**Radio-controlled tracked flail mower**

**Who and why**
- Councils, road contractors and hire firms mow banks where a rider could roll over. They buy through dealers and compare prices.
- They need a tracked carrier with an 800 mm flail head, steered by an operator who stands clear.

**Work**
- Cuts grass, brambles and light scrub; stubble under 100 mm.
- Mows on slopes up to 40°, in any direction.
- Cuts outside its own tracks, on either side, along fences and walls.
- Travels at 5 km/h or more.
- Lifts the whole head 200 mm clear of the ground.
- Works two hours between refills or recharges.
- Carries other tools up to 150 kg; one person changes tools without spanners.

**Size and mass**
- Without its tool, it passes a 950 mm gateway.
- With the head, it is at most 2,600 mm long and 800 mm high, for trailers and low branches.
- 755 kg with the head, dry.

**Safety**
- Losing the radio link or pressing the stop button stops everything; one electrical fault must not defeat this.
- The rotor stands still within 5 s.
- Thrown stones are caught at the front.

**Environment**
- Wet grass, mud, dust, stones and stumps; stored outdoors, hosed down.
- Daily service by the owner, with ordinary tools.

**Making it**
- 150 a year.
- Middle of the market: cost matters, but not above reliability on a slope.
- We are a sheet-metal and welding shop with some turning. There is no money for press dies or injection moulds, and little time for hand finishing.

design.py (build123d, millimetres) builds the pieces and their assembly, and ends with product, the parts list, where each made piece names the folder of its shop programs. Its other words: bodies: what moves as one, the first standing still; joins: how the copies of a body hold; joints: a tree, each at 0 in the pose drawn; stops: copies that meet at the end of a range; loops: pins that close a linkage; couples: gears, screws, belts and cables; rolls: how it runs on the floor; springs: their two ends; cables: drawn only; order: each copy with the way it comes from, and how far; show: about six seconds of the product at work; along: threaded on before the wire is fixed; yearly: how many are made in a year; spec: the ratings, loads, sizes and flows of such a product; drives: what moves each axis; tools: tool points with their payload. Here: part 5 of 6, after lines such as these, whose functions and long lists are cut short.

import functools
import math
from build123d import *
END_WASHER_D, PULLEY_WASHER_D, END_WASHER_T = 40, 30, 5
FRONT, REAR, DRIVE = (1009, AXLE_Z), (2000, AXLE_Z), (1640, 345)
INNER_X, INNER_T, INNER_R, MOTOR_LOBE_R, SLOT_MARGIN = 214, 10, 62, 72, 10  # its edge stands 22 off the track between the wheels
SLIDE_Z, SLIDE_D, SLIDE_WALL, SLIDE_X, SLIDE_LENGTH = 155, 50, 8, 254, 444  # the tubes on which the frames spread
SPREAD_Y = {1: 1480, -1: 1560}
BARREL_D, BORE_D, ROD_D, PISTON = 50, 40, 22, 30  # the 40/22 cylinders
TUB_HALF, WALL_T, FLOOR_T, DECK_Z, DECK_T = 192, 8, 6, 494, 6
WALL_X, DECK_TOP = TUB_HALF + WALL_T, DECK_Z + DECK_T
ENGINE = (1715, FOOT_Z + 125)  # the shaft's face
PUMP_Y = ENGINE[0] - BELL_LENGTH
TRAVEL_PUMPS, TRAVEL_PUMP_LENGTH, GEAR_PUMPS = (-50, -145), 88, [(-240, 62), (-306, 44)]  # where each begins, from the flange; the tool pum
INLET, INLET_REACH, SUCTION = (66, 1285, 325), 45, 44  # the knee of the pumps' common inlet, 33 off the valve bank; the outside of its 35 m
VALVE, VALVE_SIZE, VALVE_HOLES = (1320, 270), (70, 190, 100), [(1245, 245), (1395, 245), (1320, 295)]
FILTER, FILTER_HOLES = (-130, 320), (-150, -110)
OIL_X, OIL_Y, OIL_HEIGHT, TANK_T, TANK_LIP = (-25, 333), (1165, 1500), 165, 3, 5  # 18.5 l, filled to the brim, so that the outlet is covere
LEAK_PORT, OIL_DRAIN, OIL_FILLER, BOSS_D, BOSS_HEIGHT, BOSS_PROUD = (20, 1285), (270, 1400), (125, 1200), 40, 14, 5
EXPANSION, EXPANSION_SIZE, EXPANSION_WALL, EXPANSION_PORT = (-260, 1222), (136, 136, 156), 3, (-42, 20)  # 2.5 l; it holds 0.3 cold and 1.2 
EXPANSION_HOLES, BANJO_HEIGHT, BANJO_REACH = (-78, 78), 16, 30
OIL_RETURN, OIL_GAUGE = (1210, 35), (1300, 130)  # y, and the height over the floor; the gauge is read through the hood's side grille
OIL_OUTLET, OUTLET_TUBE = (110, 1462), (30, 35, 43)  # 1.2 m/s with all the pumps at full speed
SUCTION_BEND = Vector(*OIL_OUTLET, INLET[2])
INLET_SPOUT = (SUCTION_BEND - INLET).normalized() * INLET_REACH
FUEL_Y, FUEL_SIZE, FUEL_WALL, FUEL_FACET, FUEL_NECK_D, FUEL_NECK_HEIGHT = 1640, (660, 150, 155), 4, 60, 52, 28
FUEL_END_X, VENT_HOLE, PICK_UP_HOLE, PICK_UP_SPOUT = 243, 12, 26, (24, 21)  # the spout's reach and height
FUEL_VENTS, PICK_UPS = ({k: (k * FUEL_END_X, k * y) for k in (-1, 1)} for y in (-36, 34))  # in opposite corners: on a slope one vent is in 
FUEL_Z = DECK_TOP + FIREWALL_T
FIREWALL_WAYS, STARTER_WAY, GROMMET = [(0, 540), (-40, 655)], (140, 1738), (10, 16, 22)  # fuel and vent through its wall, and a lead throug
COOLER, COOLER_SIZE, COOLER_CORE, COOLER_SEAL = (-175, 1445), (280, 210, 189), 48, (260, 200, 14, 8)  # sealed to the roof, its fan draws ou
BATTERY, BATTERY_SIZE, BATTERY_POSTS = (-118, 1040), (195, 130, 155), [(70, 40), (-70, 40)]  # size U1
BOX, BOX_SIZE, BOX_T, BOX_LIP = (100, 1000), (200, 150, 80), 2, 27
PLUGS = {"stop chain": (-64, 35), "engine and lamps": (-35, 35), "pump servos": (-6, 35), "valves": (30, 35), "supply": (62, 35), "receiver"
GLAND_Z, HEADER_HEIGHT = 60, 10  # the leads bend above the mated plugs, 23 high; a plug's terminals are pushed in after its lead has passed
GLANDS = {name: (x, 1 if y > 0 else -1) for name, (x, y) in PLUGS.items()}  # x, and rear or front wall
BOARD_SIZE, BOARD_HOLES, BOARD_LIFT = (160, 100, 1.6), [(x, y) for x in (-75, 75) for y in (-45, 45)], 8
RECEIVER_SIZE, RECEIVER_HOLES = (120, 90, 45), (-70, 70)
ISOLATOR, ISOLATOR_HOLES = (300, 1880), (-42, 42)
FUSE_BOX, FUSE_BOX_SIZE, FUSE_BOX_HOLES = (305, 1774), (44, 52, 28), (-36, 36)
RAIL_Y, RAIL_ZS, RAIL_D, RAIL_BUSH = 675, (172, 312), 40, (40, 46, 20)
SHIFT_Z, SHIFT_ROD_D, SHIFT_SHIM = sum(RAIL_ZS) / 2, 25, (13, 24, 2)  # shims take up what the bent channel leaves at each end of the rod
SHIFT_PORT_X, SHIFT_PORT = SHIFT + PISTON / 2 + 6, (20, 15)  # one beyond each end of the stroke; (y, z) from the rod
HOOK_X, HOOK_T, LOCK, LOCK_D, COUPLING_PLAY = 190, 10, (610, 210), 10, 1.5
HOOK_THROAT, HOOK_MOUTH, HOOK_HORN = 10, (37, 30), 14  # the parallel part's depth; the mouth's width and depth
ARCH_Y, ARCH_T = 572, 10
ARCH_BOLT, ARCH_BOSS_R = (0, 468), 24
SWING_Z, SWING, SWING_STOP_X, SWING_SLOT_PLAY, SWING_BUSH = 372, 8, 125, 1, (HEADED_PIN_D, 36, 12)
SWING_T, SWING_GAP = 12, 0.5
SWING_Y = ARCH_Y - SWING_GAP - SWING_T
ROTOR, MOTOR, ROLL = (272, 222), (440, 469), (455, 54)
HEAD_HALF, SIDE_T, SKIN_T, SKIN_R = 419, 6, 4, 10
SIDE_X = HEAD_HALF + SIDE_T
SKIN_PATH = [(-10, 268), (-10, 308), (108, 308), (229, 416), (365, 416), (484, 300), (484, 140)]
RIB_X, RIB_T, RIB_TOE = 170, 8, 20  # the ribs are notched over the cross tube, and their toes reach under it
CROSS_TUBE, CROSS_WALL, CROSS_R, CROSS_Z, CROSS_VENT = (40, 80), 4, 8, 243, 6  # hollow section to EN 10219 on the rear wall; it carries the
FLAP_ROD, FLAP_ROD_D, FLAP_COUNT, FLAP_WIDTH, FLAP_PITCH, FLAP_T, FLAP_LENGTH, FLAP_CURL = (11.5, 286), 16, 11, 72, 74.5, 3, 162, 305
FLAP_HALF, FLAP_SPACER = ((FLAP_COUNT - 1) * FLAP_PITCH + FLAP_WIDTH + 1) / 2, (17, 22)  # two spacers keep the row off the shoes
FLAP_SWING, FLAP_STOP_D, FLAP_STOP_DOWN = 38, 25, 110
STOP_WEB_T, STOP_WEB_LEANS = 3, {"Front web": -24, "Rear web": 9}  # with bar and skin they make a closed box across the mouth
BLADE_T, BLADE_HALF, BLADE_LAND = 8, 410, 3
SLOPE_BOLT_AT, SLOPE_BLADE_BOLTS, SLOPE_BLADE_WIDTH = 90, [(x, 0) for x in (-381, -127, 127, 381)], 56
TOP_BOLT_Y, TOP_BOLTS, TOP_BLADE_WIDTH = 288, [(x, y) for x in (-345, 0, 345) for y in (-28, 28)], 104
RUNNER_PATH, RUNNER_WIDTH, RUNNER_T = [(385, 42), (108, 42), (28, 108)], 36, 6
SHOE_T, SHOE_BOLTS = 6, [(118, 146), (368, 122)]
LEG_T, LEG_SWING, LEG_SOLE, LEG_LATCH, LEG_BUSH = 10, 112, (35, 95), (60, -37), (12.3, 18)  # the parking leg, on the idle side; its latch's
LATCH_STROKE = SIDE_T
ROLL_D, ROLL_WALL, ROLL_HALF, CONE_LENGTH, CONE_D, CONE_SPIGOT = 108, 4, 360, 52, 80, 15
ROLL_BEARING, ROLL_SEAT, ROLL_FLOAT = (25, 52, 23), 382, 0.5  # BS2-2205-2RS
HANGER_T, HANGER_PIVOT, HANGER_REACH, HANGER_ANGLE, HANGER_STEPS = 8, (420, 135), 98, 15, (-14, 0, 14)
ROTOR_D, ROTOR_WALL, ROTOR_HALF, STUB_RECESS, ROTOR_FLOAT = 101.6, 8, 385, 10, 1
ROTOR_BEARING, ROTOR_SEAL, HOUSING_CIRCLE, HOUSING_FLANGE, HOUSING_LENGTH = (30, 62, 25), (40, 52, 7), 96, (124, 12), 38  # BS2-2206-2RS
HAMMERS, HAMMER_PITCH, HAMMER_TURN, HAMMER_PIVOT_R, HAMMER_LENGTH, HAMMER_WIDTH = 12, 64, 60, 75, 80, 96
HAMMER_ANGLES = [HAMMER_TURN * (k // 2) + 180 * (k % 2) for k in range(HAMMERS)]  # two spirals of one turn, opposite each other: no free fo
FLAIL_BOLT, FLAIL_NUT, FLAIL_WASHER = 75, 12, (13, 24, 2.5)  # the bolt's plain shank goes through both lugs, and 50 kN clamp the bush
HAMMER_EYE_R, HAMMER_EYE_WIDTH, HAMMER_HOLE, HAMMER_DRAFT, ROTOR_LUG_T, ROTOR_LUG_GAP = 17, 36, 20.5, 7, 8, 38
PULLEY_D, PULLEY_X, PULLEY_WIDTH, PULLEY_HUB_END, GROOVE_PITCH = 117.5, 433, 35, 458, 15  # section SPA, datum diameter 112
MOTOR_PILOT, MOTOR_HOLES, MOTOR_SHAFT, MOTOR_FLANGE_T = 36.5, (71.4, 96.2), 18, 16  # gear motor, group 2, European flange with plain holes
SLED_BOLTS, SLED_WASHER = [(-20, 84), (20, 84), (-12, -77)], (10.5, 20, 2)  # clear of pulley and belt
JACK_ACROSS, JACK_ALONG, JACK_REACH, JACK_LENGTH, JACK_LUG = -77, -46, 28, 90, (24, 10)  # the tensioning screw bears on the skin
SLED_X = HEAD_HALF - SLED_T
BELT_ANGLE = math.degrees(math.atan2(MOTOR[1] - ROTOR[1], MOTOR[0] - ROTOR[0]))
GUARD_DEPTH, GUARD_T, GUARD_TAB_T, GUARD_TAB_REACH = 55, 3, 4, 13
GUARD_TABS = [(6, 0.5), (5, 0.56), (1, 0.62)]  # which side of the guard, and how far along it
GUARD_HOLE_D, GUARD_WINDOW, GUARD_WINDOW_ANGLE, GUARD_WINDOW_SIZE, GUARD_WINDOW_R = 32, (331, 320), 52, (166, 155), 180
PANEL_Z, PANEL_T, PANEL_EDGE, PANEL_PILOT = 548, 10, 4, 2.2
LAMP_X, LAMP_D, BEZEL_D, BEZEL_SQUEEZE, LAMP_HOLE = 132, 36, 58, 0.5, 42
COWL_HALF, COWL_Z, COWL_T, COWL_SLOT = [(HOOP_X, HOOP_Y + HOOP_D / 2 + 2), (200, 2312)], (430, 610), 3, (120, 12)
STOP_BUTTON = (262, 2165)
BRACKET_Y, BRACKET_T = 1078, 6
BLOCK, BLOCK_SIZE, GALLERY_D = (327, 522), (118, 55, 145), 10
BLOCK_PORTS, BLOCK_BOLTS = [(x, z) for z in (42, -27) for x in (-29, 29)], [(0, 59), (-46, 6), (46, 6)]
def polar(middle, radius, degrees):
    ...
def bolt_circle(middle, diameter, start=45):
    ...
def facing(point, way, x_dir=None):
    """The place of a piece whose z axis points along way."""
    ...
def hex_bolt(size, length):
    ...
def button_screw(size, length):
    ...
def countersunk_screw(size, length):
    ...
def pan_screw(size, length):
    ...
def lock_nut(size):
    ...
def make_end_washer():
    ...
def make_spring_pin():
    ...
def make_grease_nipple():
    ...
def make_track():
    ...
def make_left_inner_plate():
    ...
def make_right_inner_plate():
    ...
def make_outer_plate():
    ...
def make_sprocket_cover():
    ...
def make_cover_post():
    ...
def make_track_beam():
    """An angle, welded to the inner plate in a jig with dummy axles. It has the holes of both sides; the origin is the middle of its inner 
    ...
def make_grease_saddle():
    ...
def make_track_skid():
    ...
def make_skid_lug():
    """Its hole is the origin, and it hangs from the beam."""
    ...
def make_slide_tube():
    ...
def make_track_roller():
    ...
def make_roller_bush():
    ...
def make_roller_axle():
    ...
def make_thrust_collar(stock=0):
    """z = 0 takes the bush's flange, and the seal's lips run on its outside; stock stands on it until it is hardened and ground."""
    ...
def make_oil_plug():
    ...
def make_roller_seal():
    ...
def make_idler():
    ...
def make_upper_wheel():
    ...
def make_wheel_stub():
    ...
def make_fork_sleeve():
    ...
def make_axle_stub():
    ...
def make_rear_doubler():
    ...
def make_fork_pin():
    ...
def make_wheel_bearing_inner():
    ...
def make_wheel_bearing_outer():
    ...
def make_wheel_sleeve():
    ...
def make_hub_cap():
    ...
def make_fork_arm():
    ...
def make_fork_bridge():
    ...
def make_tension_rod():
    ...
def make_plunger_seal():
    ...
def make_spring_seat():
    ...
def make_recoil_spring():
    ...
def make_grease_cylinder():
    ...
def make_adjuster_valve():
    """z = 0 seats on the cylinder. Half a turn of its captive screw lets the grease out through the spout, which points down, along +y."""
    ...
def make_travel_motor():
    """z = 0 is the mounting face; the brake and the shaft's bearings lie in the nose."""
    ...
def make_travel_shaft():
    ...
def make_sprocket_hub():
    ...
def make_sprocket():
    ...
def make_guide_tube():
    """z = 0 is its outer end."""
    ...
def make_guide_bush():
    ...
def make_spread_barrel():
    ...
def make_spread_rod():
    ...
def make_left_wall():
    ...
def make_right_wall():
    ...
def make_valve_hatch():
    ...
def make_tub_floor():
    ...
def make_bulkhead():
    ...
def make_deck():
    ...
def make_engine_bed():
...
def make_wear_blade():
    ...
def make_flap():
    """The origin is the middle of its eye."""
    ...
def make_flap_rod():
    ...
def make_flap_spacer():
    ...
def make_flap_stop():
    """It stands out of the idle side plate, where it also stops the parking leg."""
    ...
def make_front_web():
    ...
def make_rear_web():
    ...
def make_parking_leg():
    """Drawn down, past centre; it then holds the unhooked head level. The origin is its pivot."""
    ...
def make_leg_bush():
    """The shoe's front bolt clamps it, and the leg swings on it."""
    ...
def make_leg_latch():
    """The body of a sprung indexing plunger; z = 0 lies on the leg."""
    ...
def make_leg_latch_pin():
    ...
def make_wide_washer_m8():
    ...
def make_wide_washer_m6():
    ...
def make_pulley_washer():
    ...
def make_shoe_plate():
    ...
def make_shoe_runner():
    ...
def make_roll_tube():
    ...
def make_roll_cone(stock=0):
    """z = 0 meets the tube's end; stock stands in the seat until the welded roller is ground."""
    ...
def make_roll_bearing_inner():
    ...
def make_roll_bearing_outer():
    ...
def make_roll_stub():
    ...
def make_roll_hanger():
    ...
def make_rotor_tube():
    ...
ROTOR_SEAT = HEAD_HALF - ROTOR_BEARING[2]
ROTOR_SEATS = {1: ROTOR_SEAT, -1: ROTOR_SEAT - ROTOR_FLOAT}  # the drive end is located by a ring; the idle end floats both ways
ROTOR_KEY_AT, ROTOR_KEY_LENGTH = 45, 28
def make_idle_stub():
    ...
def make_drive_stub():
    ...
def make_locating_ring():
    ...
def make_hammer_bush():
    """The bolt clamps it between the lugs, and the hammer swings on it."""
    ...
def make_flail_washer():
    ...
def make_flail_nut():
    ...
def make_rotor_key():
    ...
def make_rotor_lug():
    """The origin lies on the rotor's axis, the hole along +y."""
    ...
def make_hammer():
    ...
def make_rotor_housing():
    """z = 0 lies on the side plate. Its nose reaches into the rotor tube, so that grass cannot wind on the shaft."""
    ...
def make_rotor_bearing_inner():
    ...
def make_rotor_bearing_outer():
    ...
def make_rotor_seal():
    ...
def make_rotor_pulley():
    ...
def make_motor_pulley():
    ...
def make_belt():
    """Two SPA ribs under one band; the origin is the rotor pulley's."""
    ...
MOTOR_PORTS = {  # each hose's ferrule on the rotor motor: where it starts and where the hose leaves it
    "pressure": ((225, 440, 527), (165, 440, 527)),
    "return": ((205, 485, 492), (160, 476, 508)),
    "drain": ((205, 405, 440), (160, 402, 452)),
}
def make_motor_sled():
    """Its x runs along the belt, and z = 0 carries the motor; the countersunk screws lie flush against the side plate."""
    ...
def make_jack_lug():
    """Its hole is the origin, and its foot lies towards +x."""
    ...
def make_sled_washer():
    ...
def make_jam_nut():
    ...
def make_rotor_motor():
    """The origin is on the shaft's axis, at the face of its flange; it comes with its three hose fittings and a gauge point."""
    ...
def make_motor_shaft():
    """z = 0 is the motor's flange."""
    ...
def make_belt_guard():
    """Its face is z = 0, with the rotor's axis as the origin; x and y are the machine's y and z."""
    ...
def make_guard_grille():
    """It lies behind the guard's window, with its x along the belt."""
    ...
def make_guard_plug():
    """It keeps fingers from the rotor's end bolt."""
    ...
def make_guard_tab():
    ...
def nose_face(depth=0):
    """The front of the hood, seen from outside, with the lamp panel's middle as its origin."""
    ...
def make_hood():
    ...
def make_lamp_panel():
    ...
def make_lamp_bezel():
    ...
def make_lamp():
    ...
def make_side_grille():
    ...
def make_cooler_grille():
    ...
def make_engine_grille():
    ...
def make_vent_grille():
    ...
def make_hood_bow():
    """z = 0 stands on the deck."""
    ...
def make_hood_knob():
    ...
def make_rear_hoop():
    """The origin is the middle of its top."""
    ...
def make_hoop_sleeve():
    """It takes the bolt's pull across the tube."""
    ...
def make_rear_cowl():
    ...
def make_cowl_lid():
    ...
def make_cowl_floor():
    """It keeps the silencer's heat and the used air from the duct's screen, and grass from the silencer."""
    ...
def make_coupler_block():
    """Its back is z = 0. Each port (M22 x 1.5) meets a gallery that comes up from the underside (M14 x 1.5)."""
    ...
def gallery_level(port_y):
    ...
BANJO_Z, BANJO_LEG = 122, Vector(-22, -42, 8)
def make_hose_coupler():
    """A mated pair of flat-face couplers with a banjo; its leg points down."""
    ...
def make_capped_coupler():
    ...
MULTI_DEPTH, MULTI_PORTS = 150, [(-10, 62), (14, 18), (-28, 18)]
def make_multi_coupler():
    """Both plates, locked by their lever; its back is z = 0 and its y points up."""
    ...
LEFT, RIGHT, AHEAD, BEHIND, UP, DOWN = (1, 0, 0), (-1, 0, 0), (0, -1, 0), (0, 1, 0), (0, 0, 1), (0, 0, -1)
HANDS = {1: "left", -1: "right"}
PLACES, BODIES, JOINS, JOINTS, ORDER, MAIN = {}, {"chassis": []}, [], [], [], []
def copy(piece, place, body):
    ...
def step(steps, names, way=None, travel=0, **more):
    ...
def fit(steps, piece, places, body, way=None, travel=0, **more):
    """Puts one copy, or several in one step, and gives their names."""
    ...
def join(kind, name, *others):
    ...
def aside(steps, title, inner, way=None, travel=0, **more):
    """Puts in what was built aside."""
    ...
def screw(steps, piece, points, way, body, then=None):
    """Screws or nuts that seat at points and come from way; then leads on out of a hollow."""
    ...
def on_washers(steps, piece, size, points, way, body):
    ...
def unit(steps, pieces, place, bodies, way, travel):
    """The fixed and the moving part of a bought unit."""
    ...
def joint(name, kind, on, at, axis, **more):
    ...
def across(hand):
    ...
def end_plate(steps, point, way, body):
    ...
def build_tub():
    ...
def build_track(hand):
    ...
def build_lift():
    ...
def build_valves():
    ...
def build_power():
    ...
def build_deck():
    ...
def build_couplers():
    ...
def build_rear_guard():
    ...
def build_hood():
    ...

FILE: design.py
def build_rotor(head, into):
    rotor, frame, steps = joint("rotor", "hinge", head, (0, *ROTOR), RIGHT), [], []
    axial = lambda x, hand=1: facing((hand * x, *ROTOR), across(hand))
    tube = fit(frame, "Rotor tube", axial(-ROTOR_HALF), rotor)
    stubs = {hand: join("weld", fit(frame, piece, axial(ROTOR_SEATS[hand], hand), rotor, across(hand), 40), tube) for hand, piece in ((1, "Drive stub"), (-1, "Idle stub"))}
    stations = [Pos((k - (HAMMERS - 1) / 2) * HAMMER_PITCH, *ROTOR) * Rot(angle + 90, 0, 0) for k, angle in enumerate(HAMMER_ANGLES)]
    radial = lambda station: tuple(Plane(station).y_dir)
    for station in stations:
        join("weld", tube, *fit(frame, "Rotor lug", [station * Pos(k * (ROTOR_LUG_GAP + ROTOR_LUG_T) / 2, 0, 0) for k in HANDS], rotor, radial(station), 60))
    aside(steps, "rotor weldment", frame)  # it is balanced on a stand; the trim weights are left out
    cheek = Vector(ROTOR_LUG_GAP / 2 + ROTOR_LUG_T, 0, 0)
    for k, station in enumerate(stations, 1):
        pivot, clear, inner = station * Pos(0, HAMMER_PIVOT_R, 0), [2 * HAMMER_LENGTH * v for v in radial(station)], []
        hammer = joint(f"hammer {k}", "hinge", rotor, pivot.position, LEFT, slack=True)
        fit(inner, "Hammer", pivot * Rot(0, 180, 0), hammer)
        fit(inner, "Hammer bush", facing(pivot.position - (ROTOR_LUG_GAP / 2, 0, 0), LEFT), rotor, LEFT, 45)
        aside(steps, hammer, inner, radial(station), 60)
        hand = 1 if pivot.position.X > 0 else -1  # each bolt is drawn out towards the middle, so that every hammer is changed in the head
        screw(steps, "Flail bolt M12x75", [pivot.position - cheek * hand], across(-hand), rotor, [-hand * HAMMER_WIDTH, *clear[1:]])
        screw(steps, "Flail washer", [pivot.position + cheek * hand], across(hand), rotor, clear)
        screw(steps, "Flail nut", [pivot.position + (cheek + (FLAIL_WASHER[2], 0, 0)) * hand], across(hand), rotor, clear)
    for hand in HANDS:
        inner = []
        housing = fit(inner, "Rotor housing", axial(HEAD_HALF, hand), head)
        join("press", fit(inner, "Rotor seal", axial(HEAD_HALF - HOUSING_LENGTH + 1, hand), head, across(-hand), 15), housing)
        if hand > 0:
            fit(inner, "Locating ring", axial(ROTOR_SEAT - 2 * ROTOR_FLOAT), head, LEFT, 30)
        rings = unit(inner, ("Rotor bearing inner", "Rotor bearing outer"), axial(ROTOR_SEATS[hand], hand), (rotor, head), across(hand), 30)
        if hand < 0:
            join("press", rings[0], stubs[hand])
        aside(steps, f"{HANDS[hand]} rotor bearing", inner, across(hand), 80)
    aside(into, "rotor", steps, DOWN, 320)
    for hand in HANDS:
        screw(into, "Bolt M10x16", [(hand * SIDE_X, *p) for p in bolt_circle(ROTOR, HOUSING_CIRCLE)], across(hand), head)
    fit(into, "Rotor key", axial(ROTOR_SEAT + ROTOR_KEY_AT), rotor, UP, 15)
    driven = fit(into, "Rotor pulley", axial(PULLEY_X), rotor, LEFT, 50)
    end_plate(into, (PULLEY_HUB_END, *ROTOR), LEFT, rotor)

    shaft = joint("rotor motor", "hinge", head, (HEAD_HALF, *MOTOR), RIGHT)
    belt_way, frame, steps = Vector(0, *polar((0, 0), 1, BELT_ANGLE)), [], []
    on_jack = lambda along: Vector(SLED_X - JACK_REACH, *off_motor(along, JACK_ACROSS))
    sled = fit(frame, "Motor sled", facing((SLED_X, *MOTOR), LEFT, belt_way), head)
    join("weld", fit(frame, "Jack lug", facing(on_jack(JACK_ALONG), belt_way, LEFT), head, RIGHT, 20), sled)
    aside(steps, "sled weldment", frame)
    skin = Plane(origin=(0, *SKIN_PATH[4]), z_dir=Vector(LEFT).cross(Vector(0, *SKIN_PATH[5]) - (0, *SKIN_PATH[4])))
    lean = math.radians(skin.z_dir.get_angle(belt_way))
    tip = (5 * math.sin(lean) - skin.to_local_coords(on_jack(0)).Z) / math.cos(lean)
    jack = []
    fit(jack, "Bolt M10x90", facing(on_jack(tip + JACK_LENGTH), belt_way, LEFT), head)
    fit(jack, "Jam nut", facing(on_jack(JACK_ALONG + JACK_LUG[1]), belt_way, LEFT), head, tuple(-belt_way), JACK_LENGTH)
    aside(steps, "jack screw", jack, tuple(belt_way), JACK_LENGTH)
    motor = [copy("Rotor motor", Pos(SLED_X, *MOTOR), head), copy("Motor shaft", facing((SLED_X, *MOTOR), LEFT), shaft)]
    step(steps, motor, RIGHT, 60)
    screw(steps, "Countersunk M8x40", [(HEAD_HALF, *off_motor(*p)) for p in MOTOR_BOLTS], LEFT, head)
    for spot in MOTOR_BOLTS:
        screw(steps, "Nut M8", [(SLED_X - MOTOR_FLANGE_T, *off_motor(*spot))], RIGHT, head, list(belt_way * 2 * spot[0]))
    aside(into, "motor on its sled", steps, RIGHT, 80)
    fit(into, "Sled washer", [facing((SIDE_X, *off_motor(*p)), LEFT) for p in SLED_BOLTS], head, LEFT, 20)
    screw(into, "Bolt M10x20", [(SIDE_X + SLED_WASHER[2], *off_motor(*p)) for p in SLED_BOLTS], LEFT, head)
    driver = fit(into, "Motor pulley", facing((PULLEY_X, *MOTOR), LEFT), shaft, LEFT, 40)
    fit(into, "Pulley washer", facing((PULLEY_HUB_END, *MOTOR), LEFT), shaft, LEFT, 20)
    screw(into, "Bolt M8x20", [(PULLEY_HUB_END + END_WASHER_T, *MOTOR)], LEFT, shaft)
    belt = fit(into, "Belt", facing((PULLEY_X, *ROTOR), LEFT, belt_way), head, in_place="wound")  # an endless belt, put on with the motor slid back
    COUPLES.append({"follows": rotor, "drive": shaft, "between": [driven, driver], "belt": belt})
    DRIVES.append({"joint": shaft, "by": motor, "rated": 29, "peak": 32, "speed": 18000, "brake": True})  # at 200 bar; without power all its oil must pass the braking valve on its outlet, whose 90 bar, 14 Nm, stop the rotor in 4 s


def build_roller(head, into):
    roll, frame, steps = joint("ground roller", "hinge", head, (0, *ROLL), LEFT), [], []
    axial = lambda x, hand=1: facing((hand * x, *ROLL), across(hand))
    tube = fit(frame, "Roll tube", axial(-ROLL_HALF), roll)
    cones = {hand: join("weld", fit(frame, "Roll cone", axial(ROLL_HALF, hand), roll, across(hand), 30), tube) for hand in HANDS}
    aside(steps, "roller weldment", frame)
    for hand in HANDS:
        way = across(hand)
        rings = unit(steps, ("Roll bearing inner", "Roll bearing outer"), axial(ROLL_SEAT, hand), (head, roll), way, 35)
        join("press", rings[1], cones[hand])
        fit(steps, "Roll stub", axial(ROLL_SEAT, hand), head, way, 35)
        fit(steps, "Roll hanger", Pos(hand * (SIDE_X + HANGER_T / 2), *ROLL), head, way, 20)
        screw(steps, "Bolt M12x25", [(hand * (SIDE_X + HANGER_T), *ROLL)], way, head)
    aside(into, "roller", steps, DOWN, 160)
    for hand in HANDS:
        screw(into, "Bolt M12x30", [(hand * (SIDE_X + HANGER_T), *p) for p in HANGER_BOLTS], across(hand), head)
        screw(into, "Nut M12", [(hand * HEAD_HALF, *p) for p in HANGER_BOLTS], across(-hand), head, [0, 200, -30])


def build_leg(head, steps, side_plate, bar):
    at = lambda depth, spot: (-SIDE_X - depth, *spot)
    leg = joint("parking leg", "hinge", head, at(0, LEG_PIVOT), RIGHT, range=[0, LEG_SWING], after={"lift": 12, "leg latch": LATCH_STROKE})
    swing = JOINTS[-1]
    latch = joint("leg latch", "slide", leg, at(LEG_T, LATCH_SPOTS[0]), RIGHT, range=[0, LATCH_STROKE])
    screw(steps, "Bolt M12x45", [(SHOE_T - HEAD_HALF, *LEG_PIVOT)], LEFT, head, [70, 0, -150])
    fit(steps, "Leg bush", facing(at(0, LEG_PIVOT), RIGHT), head, RIGHT, 40)
    plate = fit(steps, "Parking leg", Pos(at(0, LEG_PIVOT)) * Rot(LEG_SWING, 0, 0), leg, RIGHT, 40)
    fit(steps, "End washer", facing(at(LEG_T + 0.5, LEG_PIVOT), RIGHT), head, RIGHT, 30)
    screw(steps, "Nut M12", [at(LEG_T + 0.5 + END_WASHER_T, LEG_PIVOT)], RIGHT, head)
    body, pin = unit(steps, ("Leg latch", "Leg latch pin"), facing(at(LEG_T, LATCH_SPOTS[0]), RIGHT), (leg, latch), RIGHT, 30)
    swing["holds_by"] = [pin, side_plate]
    STOPS.extend({"joint": leg, "at": end, "between": [plate, bar]} for end in (0, LEG_SWING))


def build_head():
    head = joint("swing", "hinge", "shift", (0, SWING_Y, SWING_Z), BEHIND, range=[-SWING, SWING], after={"lift": 12}, holds_by="load")  # the ground sets it, through the roller
    frame, steps = [], []
    skin = fit(frame, "Head skin", Pos(0, *ROTOR), head)
    tube = join("weld", fit(frame, "Cross tube", facing((-HEAD_HALF, SKIN_PATH[5][0] + CROSS_TUBE[0] / 2, CROSS_Z), LEFT, BEHIND), head, BEHIND, 30), skin)
    sides = [join("weld", fit(frame, piece, Pos(hand * (HEAD_HALF + SIDE_T / 2), *ROTOR), head, across(hand), 30), skin, tube) for hand, piece in ((1, "Drive side plate"), (-1, "Idle side plate"))]
    join("weld", fit(frame, "Tower rim", Pos(HEAD_HALF, *MOTOR), head, UP, 200), sides[0])
    ribs = [join("weld", fit(frame, "Head rib", Pos(hand * RIB_X, *SKIN_PATH[5]), head, BEHIND, 150), skin, tube) for hand in HANDS]
    plate = join("weld", fit(frame, "Swing plate", Pos(0, SWING_Y, SWING_Z), head, BEHIND, 30), *ribs)
    join("weld", fit(frame, "Swing ledge", Pos(0, SWING_Y, SWING_Z), head, UP, 60), plate)
    bar = join("weld", fit(frame, "Flap stop", facing((HEAD_HALF, *FLAP_STOP), RIGHT), head, RIGHT, 2 * SIDE_X + 20), *sides)
    for piece, lean in STOP_WEB_LEANS.items():
        away = polar((0, 0), math.copysign(FLAP_STOP_D, lean), -lean)
        join("weld", fit(frame, piece, Pos(0, *FLAP_STOP) * Rot(90 - lean, 0, 0), head, path=[[0, *away], [0, 0, -250]]), bar, skin, *sides)
    aside(steps, "head housing", frame)
    join("press", fit(steps, "Swing bush", facing((0, SWING_Y + SWING_T, SWING_Z), BEHIND), head, BEHIND, 20), plate)

    blades = (("Counter blade", SLOPE_SPOT, SLOPE_OUT, SLOPE_BLADE_BOLTS), ("Wear blade", Vector(0, TOP_BOLT_Y, TOP_Z), Vector(UP), TOP_BOLTS))
    for piece, spot, out, bolts in blades:
        seat = Plane(origin=spot - out * SKIN_T, x_dir=RIGHT, z_dir=-out)
        fit(steps, piece, Location(seat), head, tuple(-out), 60)
        screw(steps, "Countersunk M8x25", [seat.from_local_coords((*p, BLADE_T)) for p in bolts], tuple(-out), head)
        screw(steps, "Nut M8", [seat.from_local_coords((*p, -SKIN_T)) for p in bolts], tuple(out), head)
    build_rotor(head, steps)
    for hand in HANDS:
        shoe, at = [], lambda x: Pos(hand * x, *RUNNER_PATH[1])
        join("weld", fit(shoe, "Shoe runner", at(SIDE_X - RUNNER_WIDTH / 2), head), fit(shoe, "Shoe plate", at(HEAD_HALF - SHOE_T / 2), head, UP, 80))
        aside(steps, f"{HANDS[hand]} shoe", shoe, DOWN, 140)
        bolts = SHOE_BOLTS if hand > 0 else SHOE_BOLTS[1:]
        screw(steps, "Bolt M12x30", [(hand * (HEAD_HALF - SHOE_T), *p) for p in bolts], across(-hand), head, [-hand * 70, 0, -150])
        screw(steps, "Nut M12", [(hand * SIDE_X, *p) for p in bolts], across(hand), head)
    build_leg(head, steps, sides[1], bar)
    build_roller(head, steps)

    guard, tabs = [], [guard_tab_spot(*tab) for tab in GUARD_TABS]
    shell = fit(guard, "Belt guard", facing((SIDE_X + GUARD_DEPTH, *ROTOR), LEFT, BEHIND), head)
    join("weld", shell, *fit(guard, "Guard tab", [facing((SIDE_X, *spot), LEFT, (0, *polar((0, 0), 1, way))) for spot, way in tabs], head, RIGHT, 20))
    window = facing((SIDE_X + GUARD_DEPTH - GUARD_T, *GUARD_WINDOW), LEFT, (0, *polar((0, 0), 1, GUARD_WINDOW_ANGLE)))
    join("weld", shell, fit(guard, "Guard grille", window, head, RIGHT, 70))
    aside(steps, "belt guard", guard, LEFT, 70)
    screw(steps, "Bolt M6x10", [(SIDE_X + GUARD_TAB_T, *spot) for spot, _ in tabs], LEFT, head)
    join("snap", fit(steps, "Guard plug", facing((SIDE_X + GUARD_DEPTH, *ROTOR), LEFT), head, LEFT, 15), shell)

    curtain = []
    fit(curtain, "Flap rod", facing((-HEAD_HALF, *FLAP_ROD), LEFT), head)
    for k in range(FLAP_COUNT):
        spot = ((k - (FLAP_COUNT - 1) / 2) * FLAP_PITCH, *FLAP_ROD)
        hinge = joint(f"flap {k + 1}", "hinge", head, spot, LEFT, range=FLAP_RANGE, slack=True)
        flap = fit(curtain, "Flap", Pos(spot), hinge, LEFT, HEAD_HALF - spot[0] + FLAP_PITCH)
        STOPS.extend({"joint": hinge, "at": end, "between": [flap, stop]} for end, stop in zip(FLAP_RANGE, (skin, bar)))
    for hand in HANDS:
        fit(curtain, "Flap spacer", facing((hand * FLAP_HALF, *FLAP_ROD), across(hand)), head, across(hand), 20)
    aside(steps, "flap curtain", curtain, DOWN, 280)
    for hand in HANDS:
        on_washers(steps, "Screw M8x20", 8, [(hand * SIDE_X, *FLAP_ROD)], across(hand), head)

    bracket = []
    arch = fit(bracket, "Arch bracket", Pos(0, ARCH_Y, SWING_Z), "shift")
    join("weld", arch, *fit(bracket, "Coupling hook", [Pos(hand * HOOK_X, *LOCK) for hand in HANDS], "shift", BEHIND, 30))
    aside(steps, "mounting bracket", bracket, BEHIND, 50)
    crown = lambda y: (ARCH_BOLT[0], y, ARCH_BOLT[1])
    fit(steps, "End washer", facing(crown(ARCH_Y), AHEAD), "shift", AHEAD, 20)
    screw(steps, "Bolt M12x30", [crown(ARCH_Y - END_WASHER_T)], AHEAD, "shift")
    screw(steps, "Nut M12", [crown(ARCH_Y + ARCH_T)], BEHIND, "shift")
    spots = [(k * SWING_STOP_X, ARCH_Y, SWING_Z) for k in (0, 1, -1)]
    pins = fit(steps, "Swing pin", [facing(spot, AHEAD) for spot in spots], "shift", path=[[0, -100, 0], [0, -35, 35], [0, 0, 200]])  # in under the ledge
    screw(steps, "Nut M20", [(x, y + ARCH_T, z) for x, y, z in spots], BEHIND, "shift")
    STOPS.extend({"joint": head, "at": k * SWING, "between": [plate, pins[1]]} for k in (-1, 1))
    aside(MAIN, "head", steps, path=[[0, 0, HOOK_MOUTH[1] + 2], [0, -300, 0]])
    for hand in HANDS:
        screw(MAIN, "Lock pin", [(hand * (HOOK_X + HOOK_T / 2), *LOCK)], across(hand), "shift")


SPRINGS, STOPS, COUPLES, DRIVES = [], [], [], []
build_tub()
track_units = [build_track(hand) for hand in HANDS]
build_valves()
build_lift()
build_power()
for fit_track_unit in track_units:
    fit_track_unit()
build_deck()
build_couplers()
build_rear_guard()
build_head()
build_hood()


# ================================================================ hoses and wiring
# Crimped end fittings, tees, clips, ties and the plugs on the leads are left out
CABLES = []
HOSE, LOOM, RED_LEAD, WRAP_COIL = "black rubber", "black plastic", "red plastic", "#f08a0c plastic"
HALF_INCH, THREE_EIGHTHS, QUARTER_INCH = 20, 16, 12  # outside diameters of the hoses
WRAP_D, WRAP_BEND, WRAP_PITCH, WRAP_BEAD = 44, 135, 36, 6
TRAVEL_BEND = 4 * THREE_EIGHTHS  # the travel hoses flex with the spread, and bend no tighter than this anywhere in it
TRAVEL_LOOPS = {-1: (196, (135, 1450), 1466), 1: (206, (138, 1426), 1464)}  # the inner and the outer loop: its lowest z, the (x, y) at which it turns up, and the y at which it turns to the motor


def rounded_way(corners, radius, body="chassis"):
    """Stations along straights and bends. A body's name among the corners holds for those that follow it."""
    points = []
    for corner in corners:
        if isinstance(corner, str):
            body = corner
        else:
            points.append((body, Vector(corner)))
    ways = [(b - a).normalized() for (_, a), (_, b) in zip(points, points[1:])]
    stations = [(*points[0], ways[0])]
    for (body, point), before, after in zip(points[1:], ways, ways[1:]):
        reach = radius * math.tan(math.radians(before.get_angle(after)) / 2)
        stations += [(body, point - before * reach, before), (body, point + after * reach, after)]
    return [*stations, (*points[-1], ways[-1])]


def add_cable(diameter, finish, stations):
    CABLES.append({"d": diameter, "finish": finish, "through": [[body, [round(v, 1) for v in point], [round(v, 3) for v in way]] for body, point, way in stations]})


def lay(diameter, finish, *corners):
    add_cable(diameter, finish, rounded_way(corners, 3.2 * diameter))


def spiral(stations, radius, pitch):
    """Stations, four to a turn, of a coil wound round that way."""
    legs = [Edge.make_tangent_arc(a, way, b) if way.get_angle(b - a) > 1 else Edge.make_line(a, b) for (_, a, way), (_, b, _) in zip(stations, stations[1:])]
    coil, spoke, gone = [], Vector(LEFT), 0
    for (body, _, _), leg in zip(stations, legs):
        while gone < leg.length:
            along = leg % (gone / leg.length)
            spoke = along.cross(spoke).normalized()
            coil.append((body, leg @ (gone / leg.length) + spoke * radius, (along * pitch + along.cross(spoke) * (2 * math.pi * radius)).normalized()))
            gone += pitch / 4
        gone -= leg.length
    return coil


def lay_head_hoses():
    """Pressure, return and drain run from the multi-coupler to the rotor motor in one spiral wrap."""
    loop = rounded_way([(-334, 765, 535), (-340, 555, 375), "swing", (-288, 380, 500), (-125, 440, 556), (62, 440, 519)], WRAP_BEND)
    add_cable(WRAP_D, LOOM, loop)
    add_cable(WRAP_BEAD, WRAP_COIL, spiral(loop, WRAP_D / 2, WRAP_PITCH))
    for (x, z), (start, end), d in zip(MULTI_PORTS, MOTOR_PORTS.values(), (HALF_INCH, HALF_INCH, QUARTER_INCH)):
        port = Vector(x - BLOCK[0], BRACKET_Y - MULTI_DEPTH - 55, z + BLOCK[1])
        lane = (port - loop[0][1]).cross(loop[0][2]).cross(loop[0][2]).normalized() * (d - WRAP_D) / 2.2
        inside = [(body, point + lane * (k == 0), way) for k, (body, point, way) in enumerate(loop)]
        add_cable(d, HOSE, [("chassis", port, Vector(AHEAD)), *inside, ("swing", Vector(end), (Vector(start) - end).normalized())])


def lay_tool_hoses():
    """From the two coupler blocks into the tub, and on to the side shift."""
    foot = BLOCK[1] - BLOCK_SIZE[2] / 2
    for k, (x, z) in enumerate(BLOCK_PORTS):
        x, y, lane, level = BLOCK[0] + x, BRACKET_Y - gallery_level(z), 14 * k, 402 - 14 * (k % 2)
        port = (144 - 14 * (k % 2), 1320 + 74 * (k // 2))
        down = [(*port, 400)] if k < 2 else [(136 - lane, port[1], 420), (*port, 350)]  # the rear pair passes inboard of the diverter's knob
        lay(QUARTER_INCH, HOSE, (x, y, foot), (x, y, level), (235, 1005 - lane, 420), (150 - lane, 1005 - lane, 420), (150 - lane, 1225, 420), *down, (*port, VALVE_TOP))
    for k, (x, z) in enumerate(BLOCK_PORTS[:2]):
        banjo = Vector(BLOCK[0] + x, BRACKET_Y - BLOCK_SIZE[1] - BANJO_Z, BLOCK[1] + z) + Vector(BANJO_LEG.X, -BANJO_LEG.Z, BANJO_LEG.Y)
        port, back = SHIFT_PORT_X * (1 - 2 * k), RAIL_Y + 32  # one to each side of the piston
        lay(QUARTER_INCH, HOSE, banjo, (280 + 14 * k, 888, 482 + 8 * k), (280 + 14 * k, 876, 385), (400, 770 - 14 * k, 400), "shift", (300, back, 470 + 14 * k), (port, back, 440 + 30 * k),
            (port, back, 290), (port, RAIL_Y + SHIFT_PORT[0], SHIFT_Z + SHIFT_PORT[1]))
    sleeve = rounded_way([(288, 889, 498), (287, 882, 430)], 0)
    add_cable(36, LOOM, sleeve)
    add_cable(WRAP_BEAD, WRAP_COIL, spiral(sleeve, 18, WRAP_PITCH / 2))
    foot = BLOCK[1] - 62
    lay(HALF_INCH, HOSE, (-355, 1050, foot), (-355, 1050, 350), (-215, 1000, 420), (82, 1000, 450), (82, 1160, 400), (137, 1246, 385), (137, 1246, VALVE_TOP))
    lay(HALF_INCH, HOSE, (-322, 1030, foot), (-322, 1030, 368), (-215, 972, 412), (55, 972, 424), (55, 1225, 385), (137, 1283, 385), (137, 1283, VALVE_TOP))  # the return, which also feeds the make-up check
    lay(QUARTER_INCH, HOSE, (-350, 1020, foot), (-350, 1020, 412), (-230, 950, 438), (-100, 950, 425), (-100, 1240, 420), (*LEAK_PORT, 420), (*LEAK_PORT, ADAPTOR_Z))  # the motor drains straight to the tank


def lay_tub_hoses():
    core, face, back = DECK_TOP + COOLER_SIZE[2] - COOLER_CORE / 2, COOLER[1] - COOLER_SIZE[1] / 2, (OIL_RETURN[0], OIL_FLOOR + OIL_RETURN[1])
    tool, service = (PUMP_Y + y - length / 2 for y, length in GEAR_PUMPS)
    suction = [(*OIL_OUTLET, OIL_FLOOR - OUTLET_TUBE[2]), SUCTION_BEND, INLET_SPOUT + INLET]
    add_cable(SUCTION, HOSE, rounded_way(suction, 3 * SUCTION))
    lay(QUARTER_INCH, HOSE, (LEAK_PORT[0], SERVO_YS[1] - 28, 424), (*LEAK_PORT, 424), (*LEAK_PORT, ADAPTOR_Z))  # the travel pumps' case drain
    lay(HALF_INCH, HOSE, (0, tool, 290), (0, tool, 218), (VALVE_FACE, tool + 8, 232))
    lay(QUARTER_INCH, HOSE, (0, service, 290), (0, service, 232), (VALVE_FACE, service + 25, 262))
    lay(HALF_INCH, HOSE, (VALVE_FACE, 1238, 300), (FILTER[0] + 42, 1238, FILTER[1]))  # the return goes through filter and cooler
    lay(HALF_INCH, HOSE, (-160, face - 68, FILTER_TOP), (-160, face - 68, core), (-160, face, core))
    lay(HALF_INCH, HOSE, (-125, face, core), (-125, face - 68, core), (-125, *back), (OIL_ENDS[-1] - BOSS_PROUD - 24, *back))
    crown, low = OIL_FLOOR + OIL_HEIGHT + BOSS_PROUD + BANJO_HEIGHT / 2, (EXPANSION[1] + EXPANSION_PORT[0], DECK_TOP + EXPANSION_PORT[1])
    lay(QUARTER_INCH, HOSE, (OIL_FILLER[0] - BANJO_REACH, OIL_FILLER[1], crown), (-140, low[0], crown), (-140, *low), (EXPANSION[0] + EXPANSION_SIZE[0] / 2 + 10, *low))  # oil swells into the expansion tank, and is drawn back
    for z, y, top in ((238, 1090, 190), (256, 925, 202)):
        lay(QUARTER_INCH, HOSE, (VALVE_FACE, 1270, z), (60, 1270, z), (60, 1150, z), "lift cylinder", (0, y, z + 14), (0, y, top))
    for hand in HANDS:  # the two spread cylinders work in parallel
        for y, x in ((1378, -165 * hand), (1394, 30 * hand)):
            level, port = 240 + 7 * hand, SPREAD_Y[hand]
            lay(QUARTER_INCH, HOSE, (VALVE_FACE, y, level), (min(x, 50), y, level), (x, port, 225), (x, port, SLIDE_Z + BARREL_D / 2))
    for hand, y in ((1, SERVO_YS[1] + 18), (-1, SERVO_YS[0])):  # each travel motor's two lines hang in nested loops from the far side of their pump; these and the brake line's loop feed the spread
        frame, pad, brake = f"{HANDS[hand]} spread", (hand * (INNER_X - 96), DRIVE[0] - 62), hand * (INNER_X - 55)
        for k, (low, turn, rise) in TRAVEL_LOOPS.items():
            port, high = (-hand * 18, y - 13 * k), DRIVE[1] + 16 * k
            add_cable(THREE_EIGHTHS, HOSE, rounded_way([(*port, 288), (*port, low), (hand * turn[0], turn[1], low), frame, (pad[0], rise, high), (*pad, high)], TRAVEL_BEND))
        level = 270 + 6 * hand
        lay(10, HOSE, (VALVE_FACE, 1400, level + 10), (55, 1400, level + 10), (55, 1545, level - 14), (brake, 1545, level - 14), frame, (brake, 1545, DRIVE[1]), (brake, DRIVE[0] - 56, DRIVE[1]))
    (x, z), (vent_x, vent_z), top, behind = *FIREWALL_WAYS, FUEL_Z + FUEL_SIZE[2], FUEL_Y + FUEL_SIZE[1] / 2
    (reach, high), vent_high = PICK_UP_SPOUT, 11
    spout = lambda spot, length, height: (spot[0] - math.copysign(length, spot[0]), FUEL_Y + spot[1], top + height)
    lane = lambda spot, at_x, height: (at_x, FUEL_Y + spot[1], top + height)
    lay(8, HOSE, spout(PICK_UPS[-1], reach, high), lane(PICK_UPS[-1], x, high), (x, behind + 10, top + high), (x, behind + 10, z), (x, 1820, z))  # fuel, to the engine's pump
    lay(8, HOSE, spout(PICK_UPS[1], reach, high), lane(PICK_UPS[1], x, high))  # the other pick-up joins it
    lay(8, HOSE, spout(FUEL_VENTS[1], 22, vent_high), lane(FUEL_VENTS[1], vent_x, vent_high), (vent_x, behind, top + vent_high), (vent_x, behind + 25, vent_z), (vent_x, 1780, vent_z))  # the tank breathes into the air cleaner
    lay(8, HOSE, spout(FUEL_VENTS[-1], 22, vent_high), lane(FUEL_VENTS[-1], vent_x, vent_high))  # the other vent joins it


def from_plug(name, aside=0, beyond=52):
    """The way from a plug on the driver board out through its own gland."""
    (x, y), wall = PLUGS[name], GLANDS[name][1]
    way = [(y, BOX_T + BOARD_LIFT + BOARD_SIZE[2] + HEADER_HEIGHT), (y, GLAND_Z), (wall * (BOX_SIZE[1] / 2 + beyond), GLAND_Z)]
    return [(BOX[0] + x + aside, BOX[1] + y, DECK_TOP + z) for y, z in way]

def lay_wiring():
    plus, minus = ((BATTERY[0] + x, BATTERY[1] + y + 8.5, DECK_TOP + BATTERY_SIZE[2] + 10) for x, y in BATTERY_POSTS)
    fused, fuses = (plus[0] + 30, plus[1] + 5.5, plus[2]), lambda x, y: (FUSE_BOX[0] + x, FUSE_BOX[1] + y, DECK_TOP + FUSE_BOX_SIZE[2])
    lay(10, RED_LEAD, fused, (fused[0], 1140, fused[2]), (350, 1140, 600), (350, ISOLATOR[1] - 70, 575), (ISOLATOR[0] + 18, ISOLATOR[1] - 22, 560))
    lay(10, RED_LEAD, (ISOLATOR[0] - 10, ISOLATOR[1] - 26, 550), (ISOLATOR[0] - 10, STARTER_WAY[1], 550), (*STARTER_WAY, 550), (*STARTER_WAY, 304), (STARTER_WAY[0], ENGINE[0] + 60, 304))
    lay(10, LOOM, minus, (minus[0], 1133, minus[2]), (-75, 1133, 580), (-75, 1133, 448), (-110, 1330, 448), (-110, 1640, 448), (-85, 1675, 420), (-85, ENGINE[0], 415))  # earth strap
    lay(6, RED_LEAD, (FUSE_BOX[0], ISOLATOR[1] - 28, 555), (*fuses(0, 15)[:2], 555), fuses(0, 15))
    lay(3, RED_LEAD, *from_plug("supply", 1.6), (350, 1150, 566), (350, 1730, 560), (*fuses(14, -14)[:2], 560), fuses(14, -14))
    lay(3, LOOM, *from_plug("supply", -1.6), (140, 1150, 610), (minus[0] + 14, 1150, 640), (minus[0], 1120, minus[2]), minus)
    lay(4, RED_LEAD, fuses(14, 6), (*fuses(14, 6)[:2], 550), (358, 1760, 550), (358, 1520, 550), (0, 1520, 585), (COOLER[0] + 45, COOLER[1], 585))  # to the fan
    lay(4, LOOM, (COOLER[0] - 5, COOLER[1] - 45, 585), (COOLER[0] - 5, 1310, 585), (COOLER[0] - 5, 1145, 600), (minus[0] - 12, 1118, minus[2]), minus)  # and back to the battery's minus
    lay(8, LOOM, *from_plug("valves"), (84, 1138, 535), (84, 1138, 452), (165, 1230, 448), (172, 1240, 379), (172, 1400, 379))
    lay(6, LOOM, *from_plug("pump servos", 0, 45), (70, 1128, 525), (70, 1128, 452), (58, 1370, SERVO_TOP), (58, SERVO_YS[0], SERVO_TOP))
    lay(6, LOOM, (58, SERVO_YS[1], SERVO_TOP), (-58, SERVO_YS[1], SERVO_TOP), (-58, SERVO_YS[0], SERVO_TOP))
    lay(5, LOOM, *from_plug("senders", 0, 42), (75, 883, 532), (-8, 883, 532), (-8, 1135, 532), (42, 1135, 532), (42, 1135, 456), (52, 1180, 456), (52, 1680, 462), (50, ENGINE[0], 430))
    lay(5, LOOM, *from_plug("engine and lamps", 2, 65), (60, 1140, 458), (64, 1680, 462), (70, ENGINE[0], 425))
    receiver_z = DECK_TOP + BOX_SIZE[2] + 25
    lay(6, LOOM, *(way := from_plug("receiver", 0, 46)), (*way[-1][:2], receiver_z), (way[-1][0], BOX[1] - RECEIVER_SIZE[1] / 2, receiver_z))
    button_z = COWL_Z[1] + COWL_T - 45
    lay(6, LOOM, *from_plug("stop chain", 0, 46), (60, 1121, 595), (200, 1121, 595), (350, 1135, 535), (350, 1930, 514), (245, 1930, 514), (245, 1930, 462), (STOP_BUTTON[0], 2000, 462),
        (*STOP_BUTTON, 462), (*STOP_BUTTON, button_z))
    left, right = (nose_face(34 - PANEL_T).from_local_coords((hand * LAMP_X, 0)) for hand in HANDS)
    lay(4, LOOM, *from_plug("engine and lamps", -2.5, 40), (-8, 1115, 542), (-8, 910, 542), (right.X, 910, right.Z), right)
    lay(4, LOOM, right, (right.X, 895, right.Z), (-100, 895, 520), (110, 895, 520), (left.X, 895, left.Z), left)


ADAPTOR_Z = OIL_FLOOR - BOSS_HEIGHT - 24
SERVO_YS, SERVO_TOP = [PUMP_Y + y - TRAVEL_PUMP_LENGTH / 2 for y in TRAVEL_PUMPS], ENGINE[1] + 93
VALVE_FACE, VALVE_TOP, FILTER_TOP = TUB_HALF - VALVE_SIZE[0], VALVE[1] + VALVE_SIZE[2] / 2, FILTER[1] + 22
lay_head_hoses()
lay_tool_hoses()
lay_tub_hoses()
lay_wiring()


def copies(piece, shape):
    return [place * shape for place in PLACES[piece]]


if __name__ == "__main__":
    assembly = Compound(children=[
        *copies("Tub floor", make_tub_floor()),  # Tub floor
        *copies("Left wall", make_left_wall()),  # Left wall
        *copies("Right wall", make_right_wall()),  # Right wall
        *copies("Valve hatch", make_valve_hatch()),  # Valve hatch
        *copies("Guide tube", make_guide_tube()),  # Guide tube
        *copies("Bulkhead", make_bulkhead()),  # Bulkhead
        *copies("Anchor lug", make_anchor_lug()),  # Anchor lug
        *copies("Eye lug", make_eye_lug()),  # Eye lug
        *copies("Engine bed", make_engine_bed()),  # Engine bed
        *copies("Deck", make_deck()),  # Deck
        *copies("Skirt", make_skirt()),  # Skirt
        *copies("Coupler bracket", make_coupler_bracket()),  # Coupler bracket
        *copies("Hood tab", make_hood_tab()),  # Hood tab
        *copies("Stop plate", make_stop_plate()),  # Stop plate
        *copies("Deck trim", make_deck_trim()),  # Deck trim
        *copies("Wall trim", make_wall_trim()),  # Wall trim
        *copies("Motor trim", make_motor_trim()),  # Motor trim
        *copies("Upper trim", make_upper_trim()),  # Upper trim
        *copies("Lower trim", make_lower_trim()),  # Lower trim
        *copies("Guide bush", make_guide_bush()),  # Guide bush
        *copies("Spread barrel", make_spread_barrel()),  # Spread barrel
        *copies("Spread rod", make_spread_rod()),  # Spread rod
        *copies("Bolt M12x25", hex_bolt(12, 25)),  # Bolt M12x25
        *copies("Left inner plate", make_left_inner_plate()),  # Left inner plate
        *copies("Track beam", make_track_beam()),  # Track beam
        *copies("Track skid", make_track_skid()),  # Track skid
        *copies("Skid lug", make_skid_lug()),  # Skid lug
        *copies("Slide tube", make_slide_tube()),  # Slide tube
        *copies("Rear doubler", make_rear_doubler()),  # Rear doubler
        *copies("Axle stub", make_axle_stub()),  # Axle stub
        *copies("Wheel stub", make_wheel_stub()),  # Wheel stub
        *copies("Grease saddle", make_grease_saddle()),  # Grease saddle
        *copies("Grease cylinder", make_grease_cylinder()),  # Grease cylinder
        *copies("Cover post", make_cover_post()),  # Cover post
        *copies("Grease nipple", make_grease_nipple()),  # Grease nipple
        *copies("Adjuster valve", make_adjuster_valve()),  # Adjuster valve
        *copies("Track roller", make_track_roller()),  # Track roller
        *copies("Roller bush", make_roller_bush()),  # Roller bush
        *copies("Roller axle", make_roller_axle()),  # Roller axle
        *copies("Roller seal", make_roller_seal()),  # Roller seal
        *copies("Thrust collar", make_thrust_collar()),  # Thrust collar
        *copies("Oil plug", make_oil_plug()),  # Oil plug
        *copies("Bolt M10x25", hex_bolt(10, 25)),  # Bolt M10x25
        *copies("Tension rod", make_tension_rod()),  # Tension rod
        *copies("Plunger seal", make_plunger_seal()),  # Plunger seal
        *copies("Spring seat", make_spring_seat()),  # Spring seat
        *copies("Recoil spring", make_recoil_spring()),  # Recoil spring
        *copies("Fork arm", make_fork_arm()),  # Fork arm
        *copies("Fork bridge", make_fork_bridge()),  # Fork bridge
        *copies("Fork sleeve", make_fork_sleeve()),  # Fork sleeve
        *copies("Fork pin", make_fork_pin()),  # Fork pin
        *copies("Nut M20", lock_nut(20)),  # Nut M20
        *copies("Idler", make_idler()),  # Idler
        *copies("Wheel bearing inner", make_wheel_bearing_inner()),  # Wheel bearing inner
        *copies("Wheel bearing outer", make_wheel_bearing_outer()),  # Wheel bearing outer
        *copies("End washer", make_end_washer()),  # End washer
        *copies("Wheel sleeve", make_wheel_sleeve()),  # Wheel sleeve
        *copies("Hub cap", make_hub_cap()),  # Hub cap
        *copies("Bolt M6x16", hex_bolt(6, 16)),  # Bolt M6x16
        *copies("Upper wheel", make_upper_wheel()),  # Upper wheel
        *copies("Travel motor", make_travel_motor()),  # Travel motor
        *copies("Travel shaft", make_travel_shaft()),  # Travel shaft
        *copies("Sprocket hub", make_sprocket_hub()),  # Sprocket hub
        *copies("Sprocket", make_sprocket()),  # Sprocket
        *copies("Bolt M10x30", hex_bolt(10, 30)),  # Bolt M10x30
        *copies("Track", make_track()),  # Track
        *copies("Right inner plate", make_right_inner_plate()),  # Right inner plate
        *copies("Valve bank", make_valve_bank()),  # Valve bank
        *copies("Bolt M8x20", hex_bolt(8, 20)),  # Bolt M8x20
        *copies("Return filter", make_return_filter()),  # Return filter
        *copies("Lift barrel", make_lift_barrel()),  # Lift barrel
        *copies("Lift rod", make_lift_rod()),  # Lift rod
        *copies("Clevis pin", make_clevis_pin()),  # Clevis pin
        *copies("Spring pin", make_spring_pin()),  # Spring pin
        *copies("Lift yoke", make_lift_yoke()),  # Lift yoke
        *copies("Lift arm", make_lift_arm()),  # Lift arm
        *copies("Pivot tube", make_pivot_tube()),  # Pivot tube
        *copies("Pivot bush", make_pivot_bush()),  # Pivot bush
        *copies("Shift channel", make_shift_channel()),  # Shift channel
        *copies("Channel flange", make_channel_flange()),  # Channel flange
        *copies("Pivot pin", make_pivot_pin()),  # Pivot pin
        *copies("Carriage plate", make_carriage_plate()),  # Carriage plate
        *copies("Carriage cheek", make_carriage_cheek()),  # Carriage cheek
        *copies("Lock lug", make_lock_lug()),  # Lock lug
        *copies("Rail bush", make_rail_bush()),  # Rail bush
        *copies("Shift barrel", make_shift_barrel()),  # Shift barrel
        *copies("Shift rod", make_shift_rod()),  # Shift rod
        *copies("Bolt M10x20", hex_bolt(10, 20)),  # Bolt M10x20
        *copies("Shift rail", make_shift_rail()),  # Shift rail
        *copies("Rail shim", make_rail_shim()),  # Rail shim
        *copies("Rail washer", make_rail_washer()),  # Rail washer
        *copies("Shim pack", make_shim_pack()),  # Shim pack
        *copies("Bolt M12x30", hex_bolt(12, 30)),  # Bolt M12x30
        *copies("Engine mount", make_engine_mount()),  # Engine mount
        *copies("Engine", make_engine()),  # Engine
        *copies("Crankshaft", make_crankshaft()),  # Crankshaft
        *copies("Jaw coupling", make_jaw_coupling()),  # Jaw coupling
        *copies("Bell housing", make_bell_housing()),  # Bell housing
        *copies("Bolt M8x30", hex_bolt(8, 30)),  # Bolt M8x30
        *copies("Pump stack", make_pump_stack()),  # Pump stack
        *copies("Pump shaft", make_pump_shaft()),  # Pump shaft
        *copies("Heat shield", make_heat_shield()),  # Heat shield
        *copies("Intake boot", make_intake_boot()),  # Intake boot
        *copies("Air duct", make_air_duct()),  # Air duct
        *copies("Pump foot", make_pump_foot()),  # Pump foot
        *copies("Bolt M10x35", hex_bolt(10, 35)),  # Bolt M10x35
        *copies("Outer plate", make_outer_plate()),  # Outer plate
        *copies("Sprocket cover", make_sprocket_cover()),  # Sprocket cover
        *copies("Oil tank base", make_oil_tank_base()),  # Oil tank base
        *copies("Oil tank shell", make_oil_tank_shell()),  # Oil tank shell
        *copies("Oil tank end", make_oil_tank_end()),  # Oil tank end
        *copies("Gauge end", make_gauge_end()),  # Gauge end
        *copies("Tank baffle", make_tank_baffle()),  # Tank baffle
        *copies("Outlet tube", make_outlet_tube()),  # Outlet tube
        *copies("Tank boss", make_tank_boss()),  # Tank boss
        *copies("Hose adaptor", make_hose_adaptor()),  # Hose adaptor
        *copies("Drain plug", make_drain_plug()),  # Drain plug
        *copies("Sight glass", make_sight_glass()),  # Sight glass
        *copies("Breather cap", make_breather_cap()),  # Breather cap
        *copies("Tank banjo", make_tank_banjo()),  # Tank banjo
        *copies("Expansion tank", make_expansion_tank()),  # Expansion tank
        *copies("Bolt M6x12", hex_bolt(6, 12)),  # Bolt M6x12
        *copies("Oil cooler", make_oil_cooler()),  # Oil cooler
        *copies("Cooler seal", make_cooler_seal()),  # Cooler seal
        *copies("Firewall", make_firewall()),  # Firewall
        *copies("Wall grommet", make_wall_grommet()),  # Wall grommet
        *copies("Fuel tank", make_fuel_tank()),  # Fuel tank
        *copies("Filler neck", make_filler_neck()),  # Filler neck
        *copies("Fuel grommet", make_fuel_grommet()),  # Fuel grommet
        *copies("Vent valve", make_vent_valve()),  # Vent valve
        *copies("Fuel pick-up", make_fuel_pick_up()),  # Fuel pick-up
        *copies("Fuel shield", make_fuel_shield()),  # Fuel shield
        *copies("Fuel cap", make_fuel_cap()),  # Fuel cap
        *copies("Fuel strap", make_fuel_strap()),  # Fuel strap
        *copies("Battery", make_battery()),  # Battery
        *copies("Battery strap", make_battery_strap()),  # Battery strap
        *copies("Isolator", make_isolator()),  # Isolator
        *copies("Fuse box", make_fuse_box()),  # Fuse box
        *copies("Post fuse", make_post_fuse()),  # Post fuse
        *copies("Box base", make_box_base()),  # Box base
        *copies("Standoff", make_standoff()),  # Standoff
        *copies("Driver board", make_driver_board()),  # Driver board
        *copies("Screw M3x6", pan_screw(3, 6)),  # Screw M3x6
        *copies("Box cover", make_box_cover()),  # Box cover
        *copies("Gland", make_gland()),  # Gland
        *copies("Gland nut", make_gland_nut()),  # Gland nut
        *copies("Receiver", make_receiver()),  # Receiver
        *copies("Nut M6", lock_nut(6)),  # Nut M6
        *copies("Hood bow", make_hood_bow()),  # Hood bow
        *copies("Coupler block", make_coupler_block()),  # Coupler block
        *copies("Bolt M10x75", hex_bolt(10, 75)),  # Bolt M10x75
        *copies("Nut M10", lock_nut(10)),  # Nut M10
        *copies("Capped coupler", make_capped_coupler()),  # Capped coupler
        *copies("Hose coupler", make_hose_coupler()),  # Hose coupler
        *copies("Multi-coupler", make_multi_coupler()),  # Multi-coupler
        *copies("Rear hoop", make_rear_hoop()),  # Rear hoop
        *copies("Hoop sleeve", make_hoop_sleeve()),  # Hoop sleeve
        *copies("Rear cowl", make_rear_cowl()),  # Rear cowl
        *copies("Cowl lid", make_cowl_lid()),  # Cowl lid
        *copies("Cowl floor", make_cowl_floor()),  # Cowl floor
        *copies("Bolt M8x50", hex_bolt(8, 50)),  # Bolt M8x50
        *copies("Nut M8", lock_nut(8)),  # Nut M8
        *copies("Stop button", make_stop_button()),  # Stop button
        *copies("Button nut", make_button_nut()),  # Button nut
        *copies("Head skin", make_head_skin()),  # Head skin
        *copies("Cross tube", make_cross_tube()),  # Cross tube
        *copies("Drive side plate", make_drive_side_plate()),  # Drive side plate
        *copies("Idle side plate", make_idle_side_plate()),  # Idle side plate
        *copies("Tower rim", make_tower_rim()),  # Tower rim
        *copies("Head rib", make_head_rib()),  # Head rib
        *copies("Swing plate", make_swing_plate()),  # Swing plate
        *copies("Swing ledge", make_swing_ledge()),  # Swing ledge
        *copies("Flap stop", make_flap_stop()),  # Flap stop
        *copies("Front web", make_front_web()),  # Front web
        *copies("Rear web", make_rear_web()),  # Rear web
        *copies("Swing bush", make_swing_bush()),  # Swing bush
        *copies("Counter blade", make_counter_blade()),  # Counter blade
        *copies("Wear blade", make_wear_blade()),  # Wear blade
        *copies("Rotor tube", make_rotor_tube()),  # Rotor tube
        *copies("Drive stub", make_drive_stub()),  # Drive stub
        *copies("Idle stub", make_idle_stub()),  # Idle stub
        *copies("Rotor lug", make_rotor_lug()),  # Rotor lug
        *copies("Hammer", make_hammer()),  # Hammer
        *copies("Hammer bush", make_hammer_bush()),  # Hammer bush
        *copies("Flail bolt M12x75", hex_bolt(12, FLAIL_BOLT)),  # Flail bolt M12x75
        *copies("Flail washer", make_flail_washer()),  # Flail washer
        *copies("Flail nut", make_flail_nut()),  # Flail nut
        *copies("Nut M12", lock_nut(12)),  # Nut M12
        *copies("Rotor housing", make_rotor_housing()),  # Rotor housing
        *copies("Rotor seal", make_rotor_seal()),  # Rotor seal
        *copies("Locating ring", make_locating_ring()),  # Locating ring
        *copies("Rotor bearing inner", make_rotor_bearing_inner()),  # Rotor bearing inner
        *copies("Rotor bearing outer", make_rotor_bearing_outer()),  # Rotor bearing outer
        *copies("Bolt M10x16", hex_bolt(10, 16)),  # Bolt M10x16
        *copies("Rotor key", make_rotor_key()),  # Rotor key
        *copies("Rotor pulley", make_rotor_pulley()),  # Rotor pulley
        *copies("Motor sled", make_motor_sled()),  # Motor sled
        *copies("Jack lug", make_jack_lug()),  # Jack lug
        *copies("Bolt M10x90", hex_bolt(10, 90)),  # Bolt M10x90
        *copies("Jam nut", make_jam_nut()),  # Jam nut
        *copies("Rotor motor", make_rotor_motor()),  # Rotor motor
        *copies("Motor shaft", make_motor_shaft()),  # Motor shaft
        *copies("Countersunk M8x25", countersunk_screw(8, 25)),  # Countersunk M8x25
        *copies("Countersunk M8x40", countersunk_screw(8, 40)),  # Countersunk M8x40
        *copies("Sled washer", make_sled_washer()),  # Sled washer
        *copies("Motor pulley", make_motor_pulley()),  # Motor pulley
        *copies("Pulley washer", make_pulley_washer()),  # Pulley washer
        *copies("Belt", make_belt()),  # Belt
        *copies("Shoe runner", make_shoe_runner()),  # Shoe runner
        *copies("Shoe plate", make_shoe_plate()),  # Shoe plate
        *copies("Bolt M12x45", hex_bolt(12, 45)),  # Bolt M12x45
        *copies("Leg bush", make_leg_bush()),  # Leg bush
        *copies("Parking leg", make_parking_leg()),  # Parking leg
        *copies("Leg latch", make_leg_latch()),  # Leg latch
        *copies("Leg latch pin", make_leg_latch_pin()),  # Leg latch pin
        *copies("Roll tube", make_roll_tube()),  # Roll tube
        *copies("Roll cone", make_roll_cone()),  # Roll cone
        *copies("Roll bearing inner", make_roll_bearing_inner()),  # Roll bearing inner
        *copies("Roll bearing outer", make_roll_bearing_outer()),  # Roll bearing outer
        *copies("Roll stub", make_roll_stub()),  # Roll stub
        *copies("Roll hanger", make_roll_hanger()),  # Roll hanger
        *copies("Belt guard", make_belt_guard()),  # Belt guard
        *copies("Guard tab", make_guard_tab()),  # Guard tab
        *copies("Guard grille", make_guard_grille()),  # Guard grille
        *copies("Bolt M6x10", hex_bolt(6, 10)),  # Bolt M6x10
        *copies("Guard plug", make_guard_plug()),  # Guard plug
        *copies("Flap rod", make_flap_rod()),  # Flap rod
        *copies("Flap", make_flap()),  # Flap
        *copies("Flap spacer", make_flap_spacer()),  # Flap spacer
        *copies("Wide washer M8", make_wide_washer_m8()),  # Wide washer M8
        *copies("Screw M8x20", button_screw(8, 20)),  # Screw M8x20
        *copies("Arch bracket", make_arch_bracket()),  # Arch bracket
        *copies("Coupling hook", make_coupling_hook()),  # Coupling hook
        *copies("Swing pin", make_swing_pin()),  # Swing pin
        *copies("Lock pin", make_lock_pin()),  # Lock pin
        *copies("Hood", make_hood()),  # Hood
        *copies("Side grille", make_side_grille()),  # Side grille
        *copies("Vent grille", make_vent_grille()),  # Vent grille
        *copies("Cooler grille", make_cooler_grille()),  # Cooler grille
        *copies("Engine grille", make_engine_grille()),  # Engine grille
        *copies("Lamp panel", make_lamp_panel()),  # Lamp panel
        *copies("Tapping screw 3x9", pan_screw(2.9, 9.5)),  # Tapping screw 3x9
        *copies("Lamp bezel", make_lamp_bezel()),  # Lamp bezel
        *copies("Lamp", make_lamp()),  # Lamp
        *copies("Bolt M8x16", hex_bolt(8, 16)),  # Bolt M8x16
        *copies("Hood knob", make_hood_knob()),  # Hood knob
        *copies("Wide washer M6", make_wide_washer_m6()),  # Wide washer M6
        *copies("Screw M6x12", button_screw(6, 12)),  # Screw M6x12
    ])

S355, WEAR, C45, DC01, ALLOY = "structural steel S355", "wear steel 450 HB", "steel C45", "steel DC01", "aluminium 5052-H32"
BLACK, GREY, ORANGE, ZINC = "#17181b paint", "#33363d paint", "#f08a0c paint", "zinc steel"


def made(material, finish, *names, **more):
    return {name: {"folder": name.lower().replace(" ", "_"), "material": material, "finish": finish, **more} for name in names}


def bought(title, material, finish, grams=None, **more):
    return {"bought": title, "material": material, "finish": finish, **({"grams": grams} if grams else {}), **more}
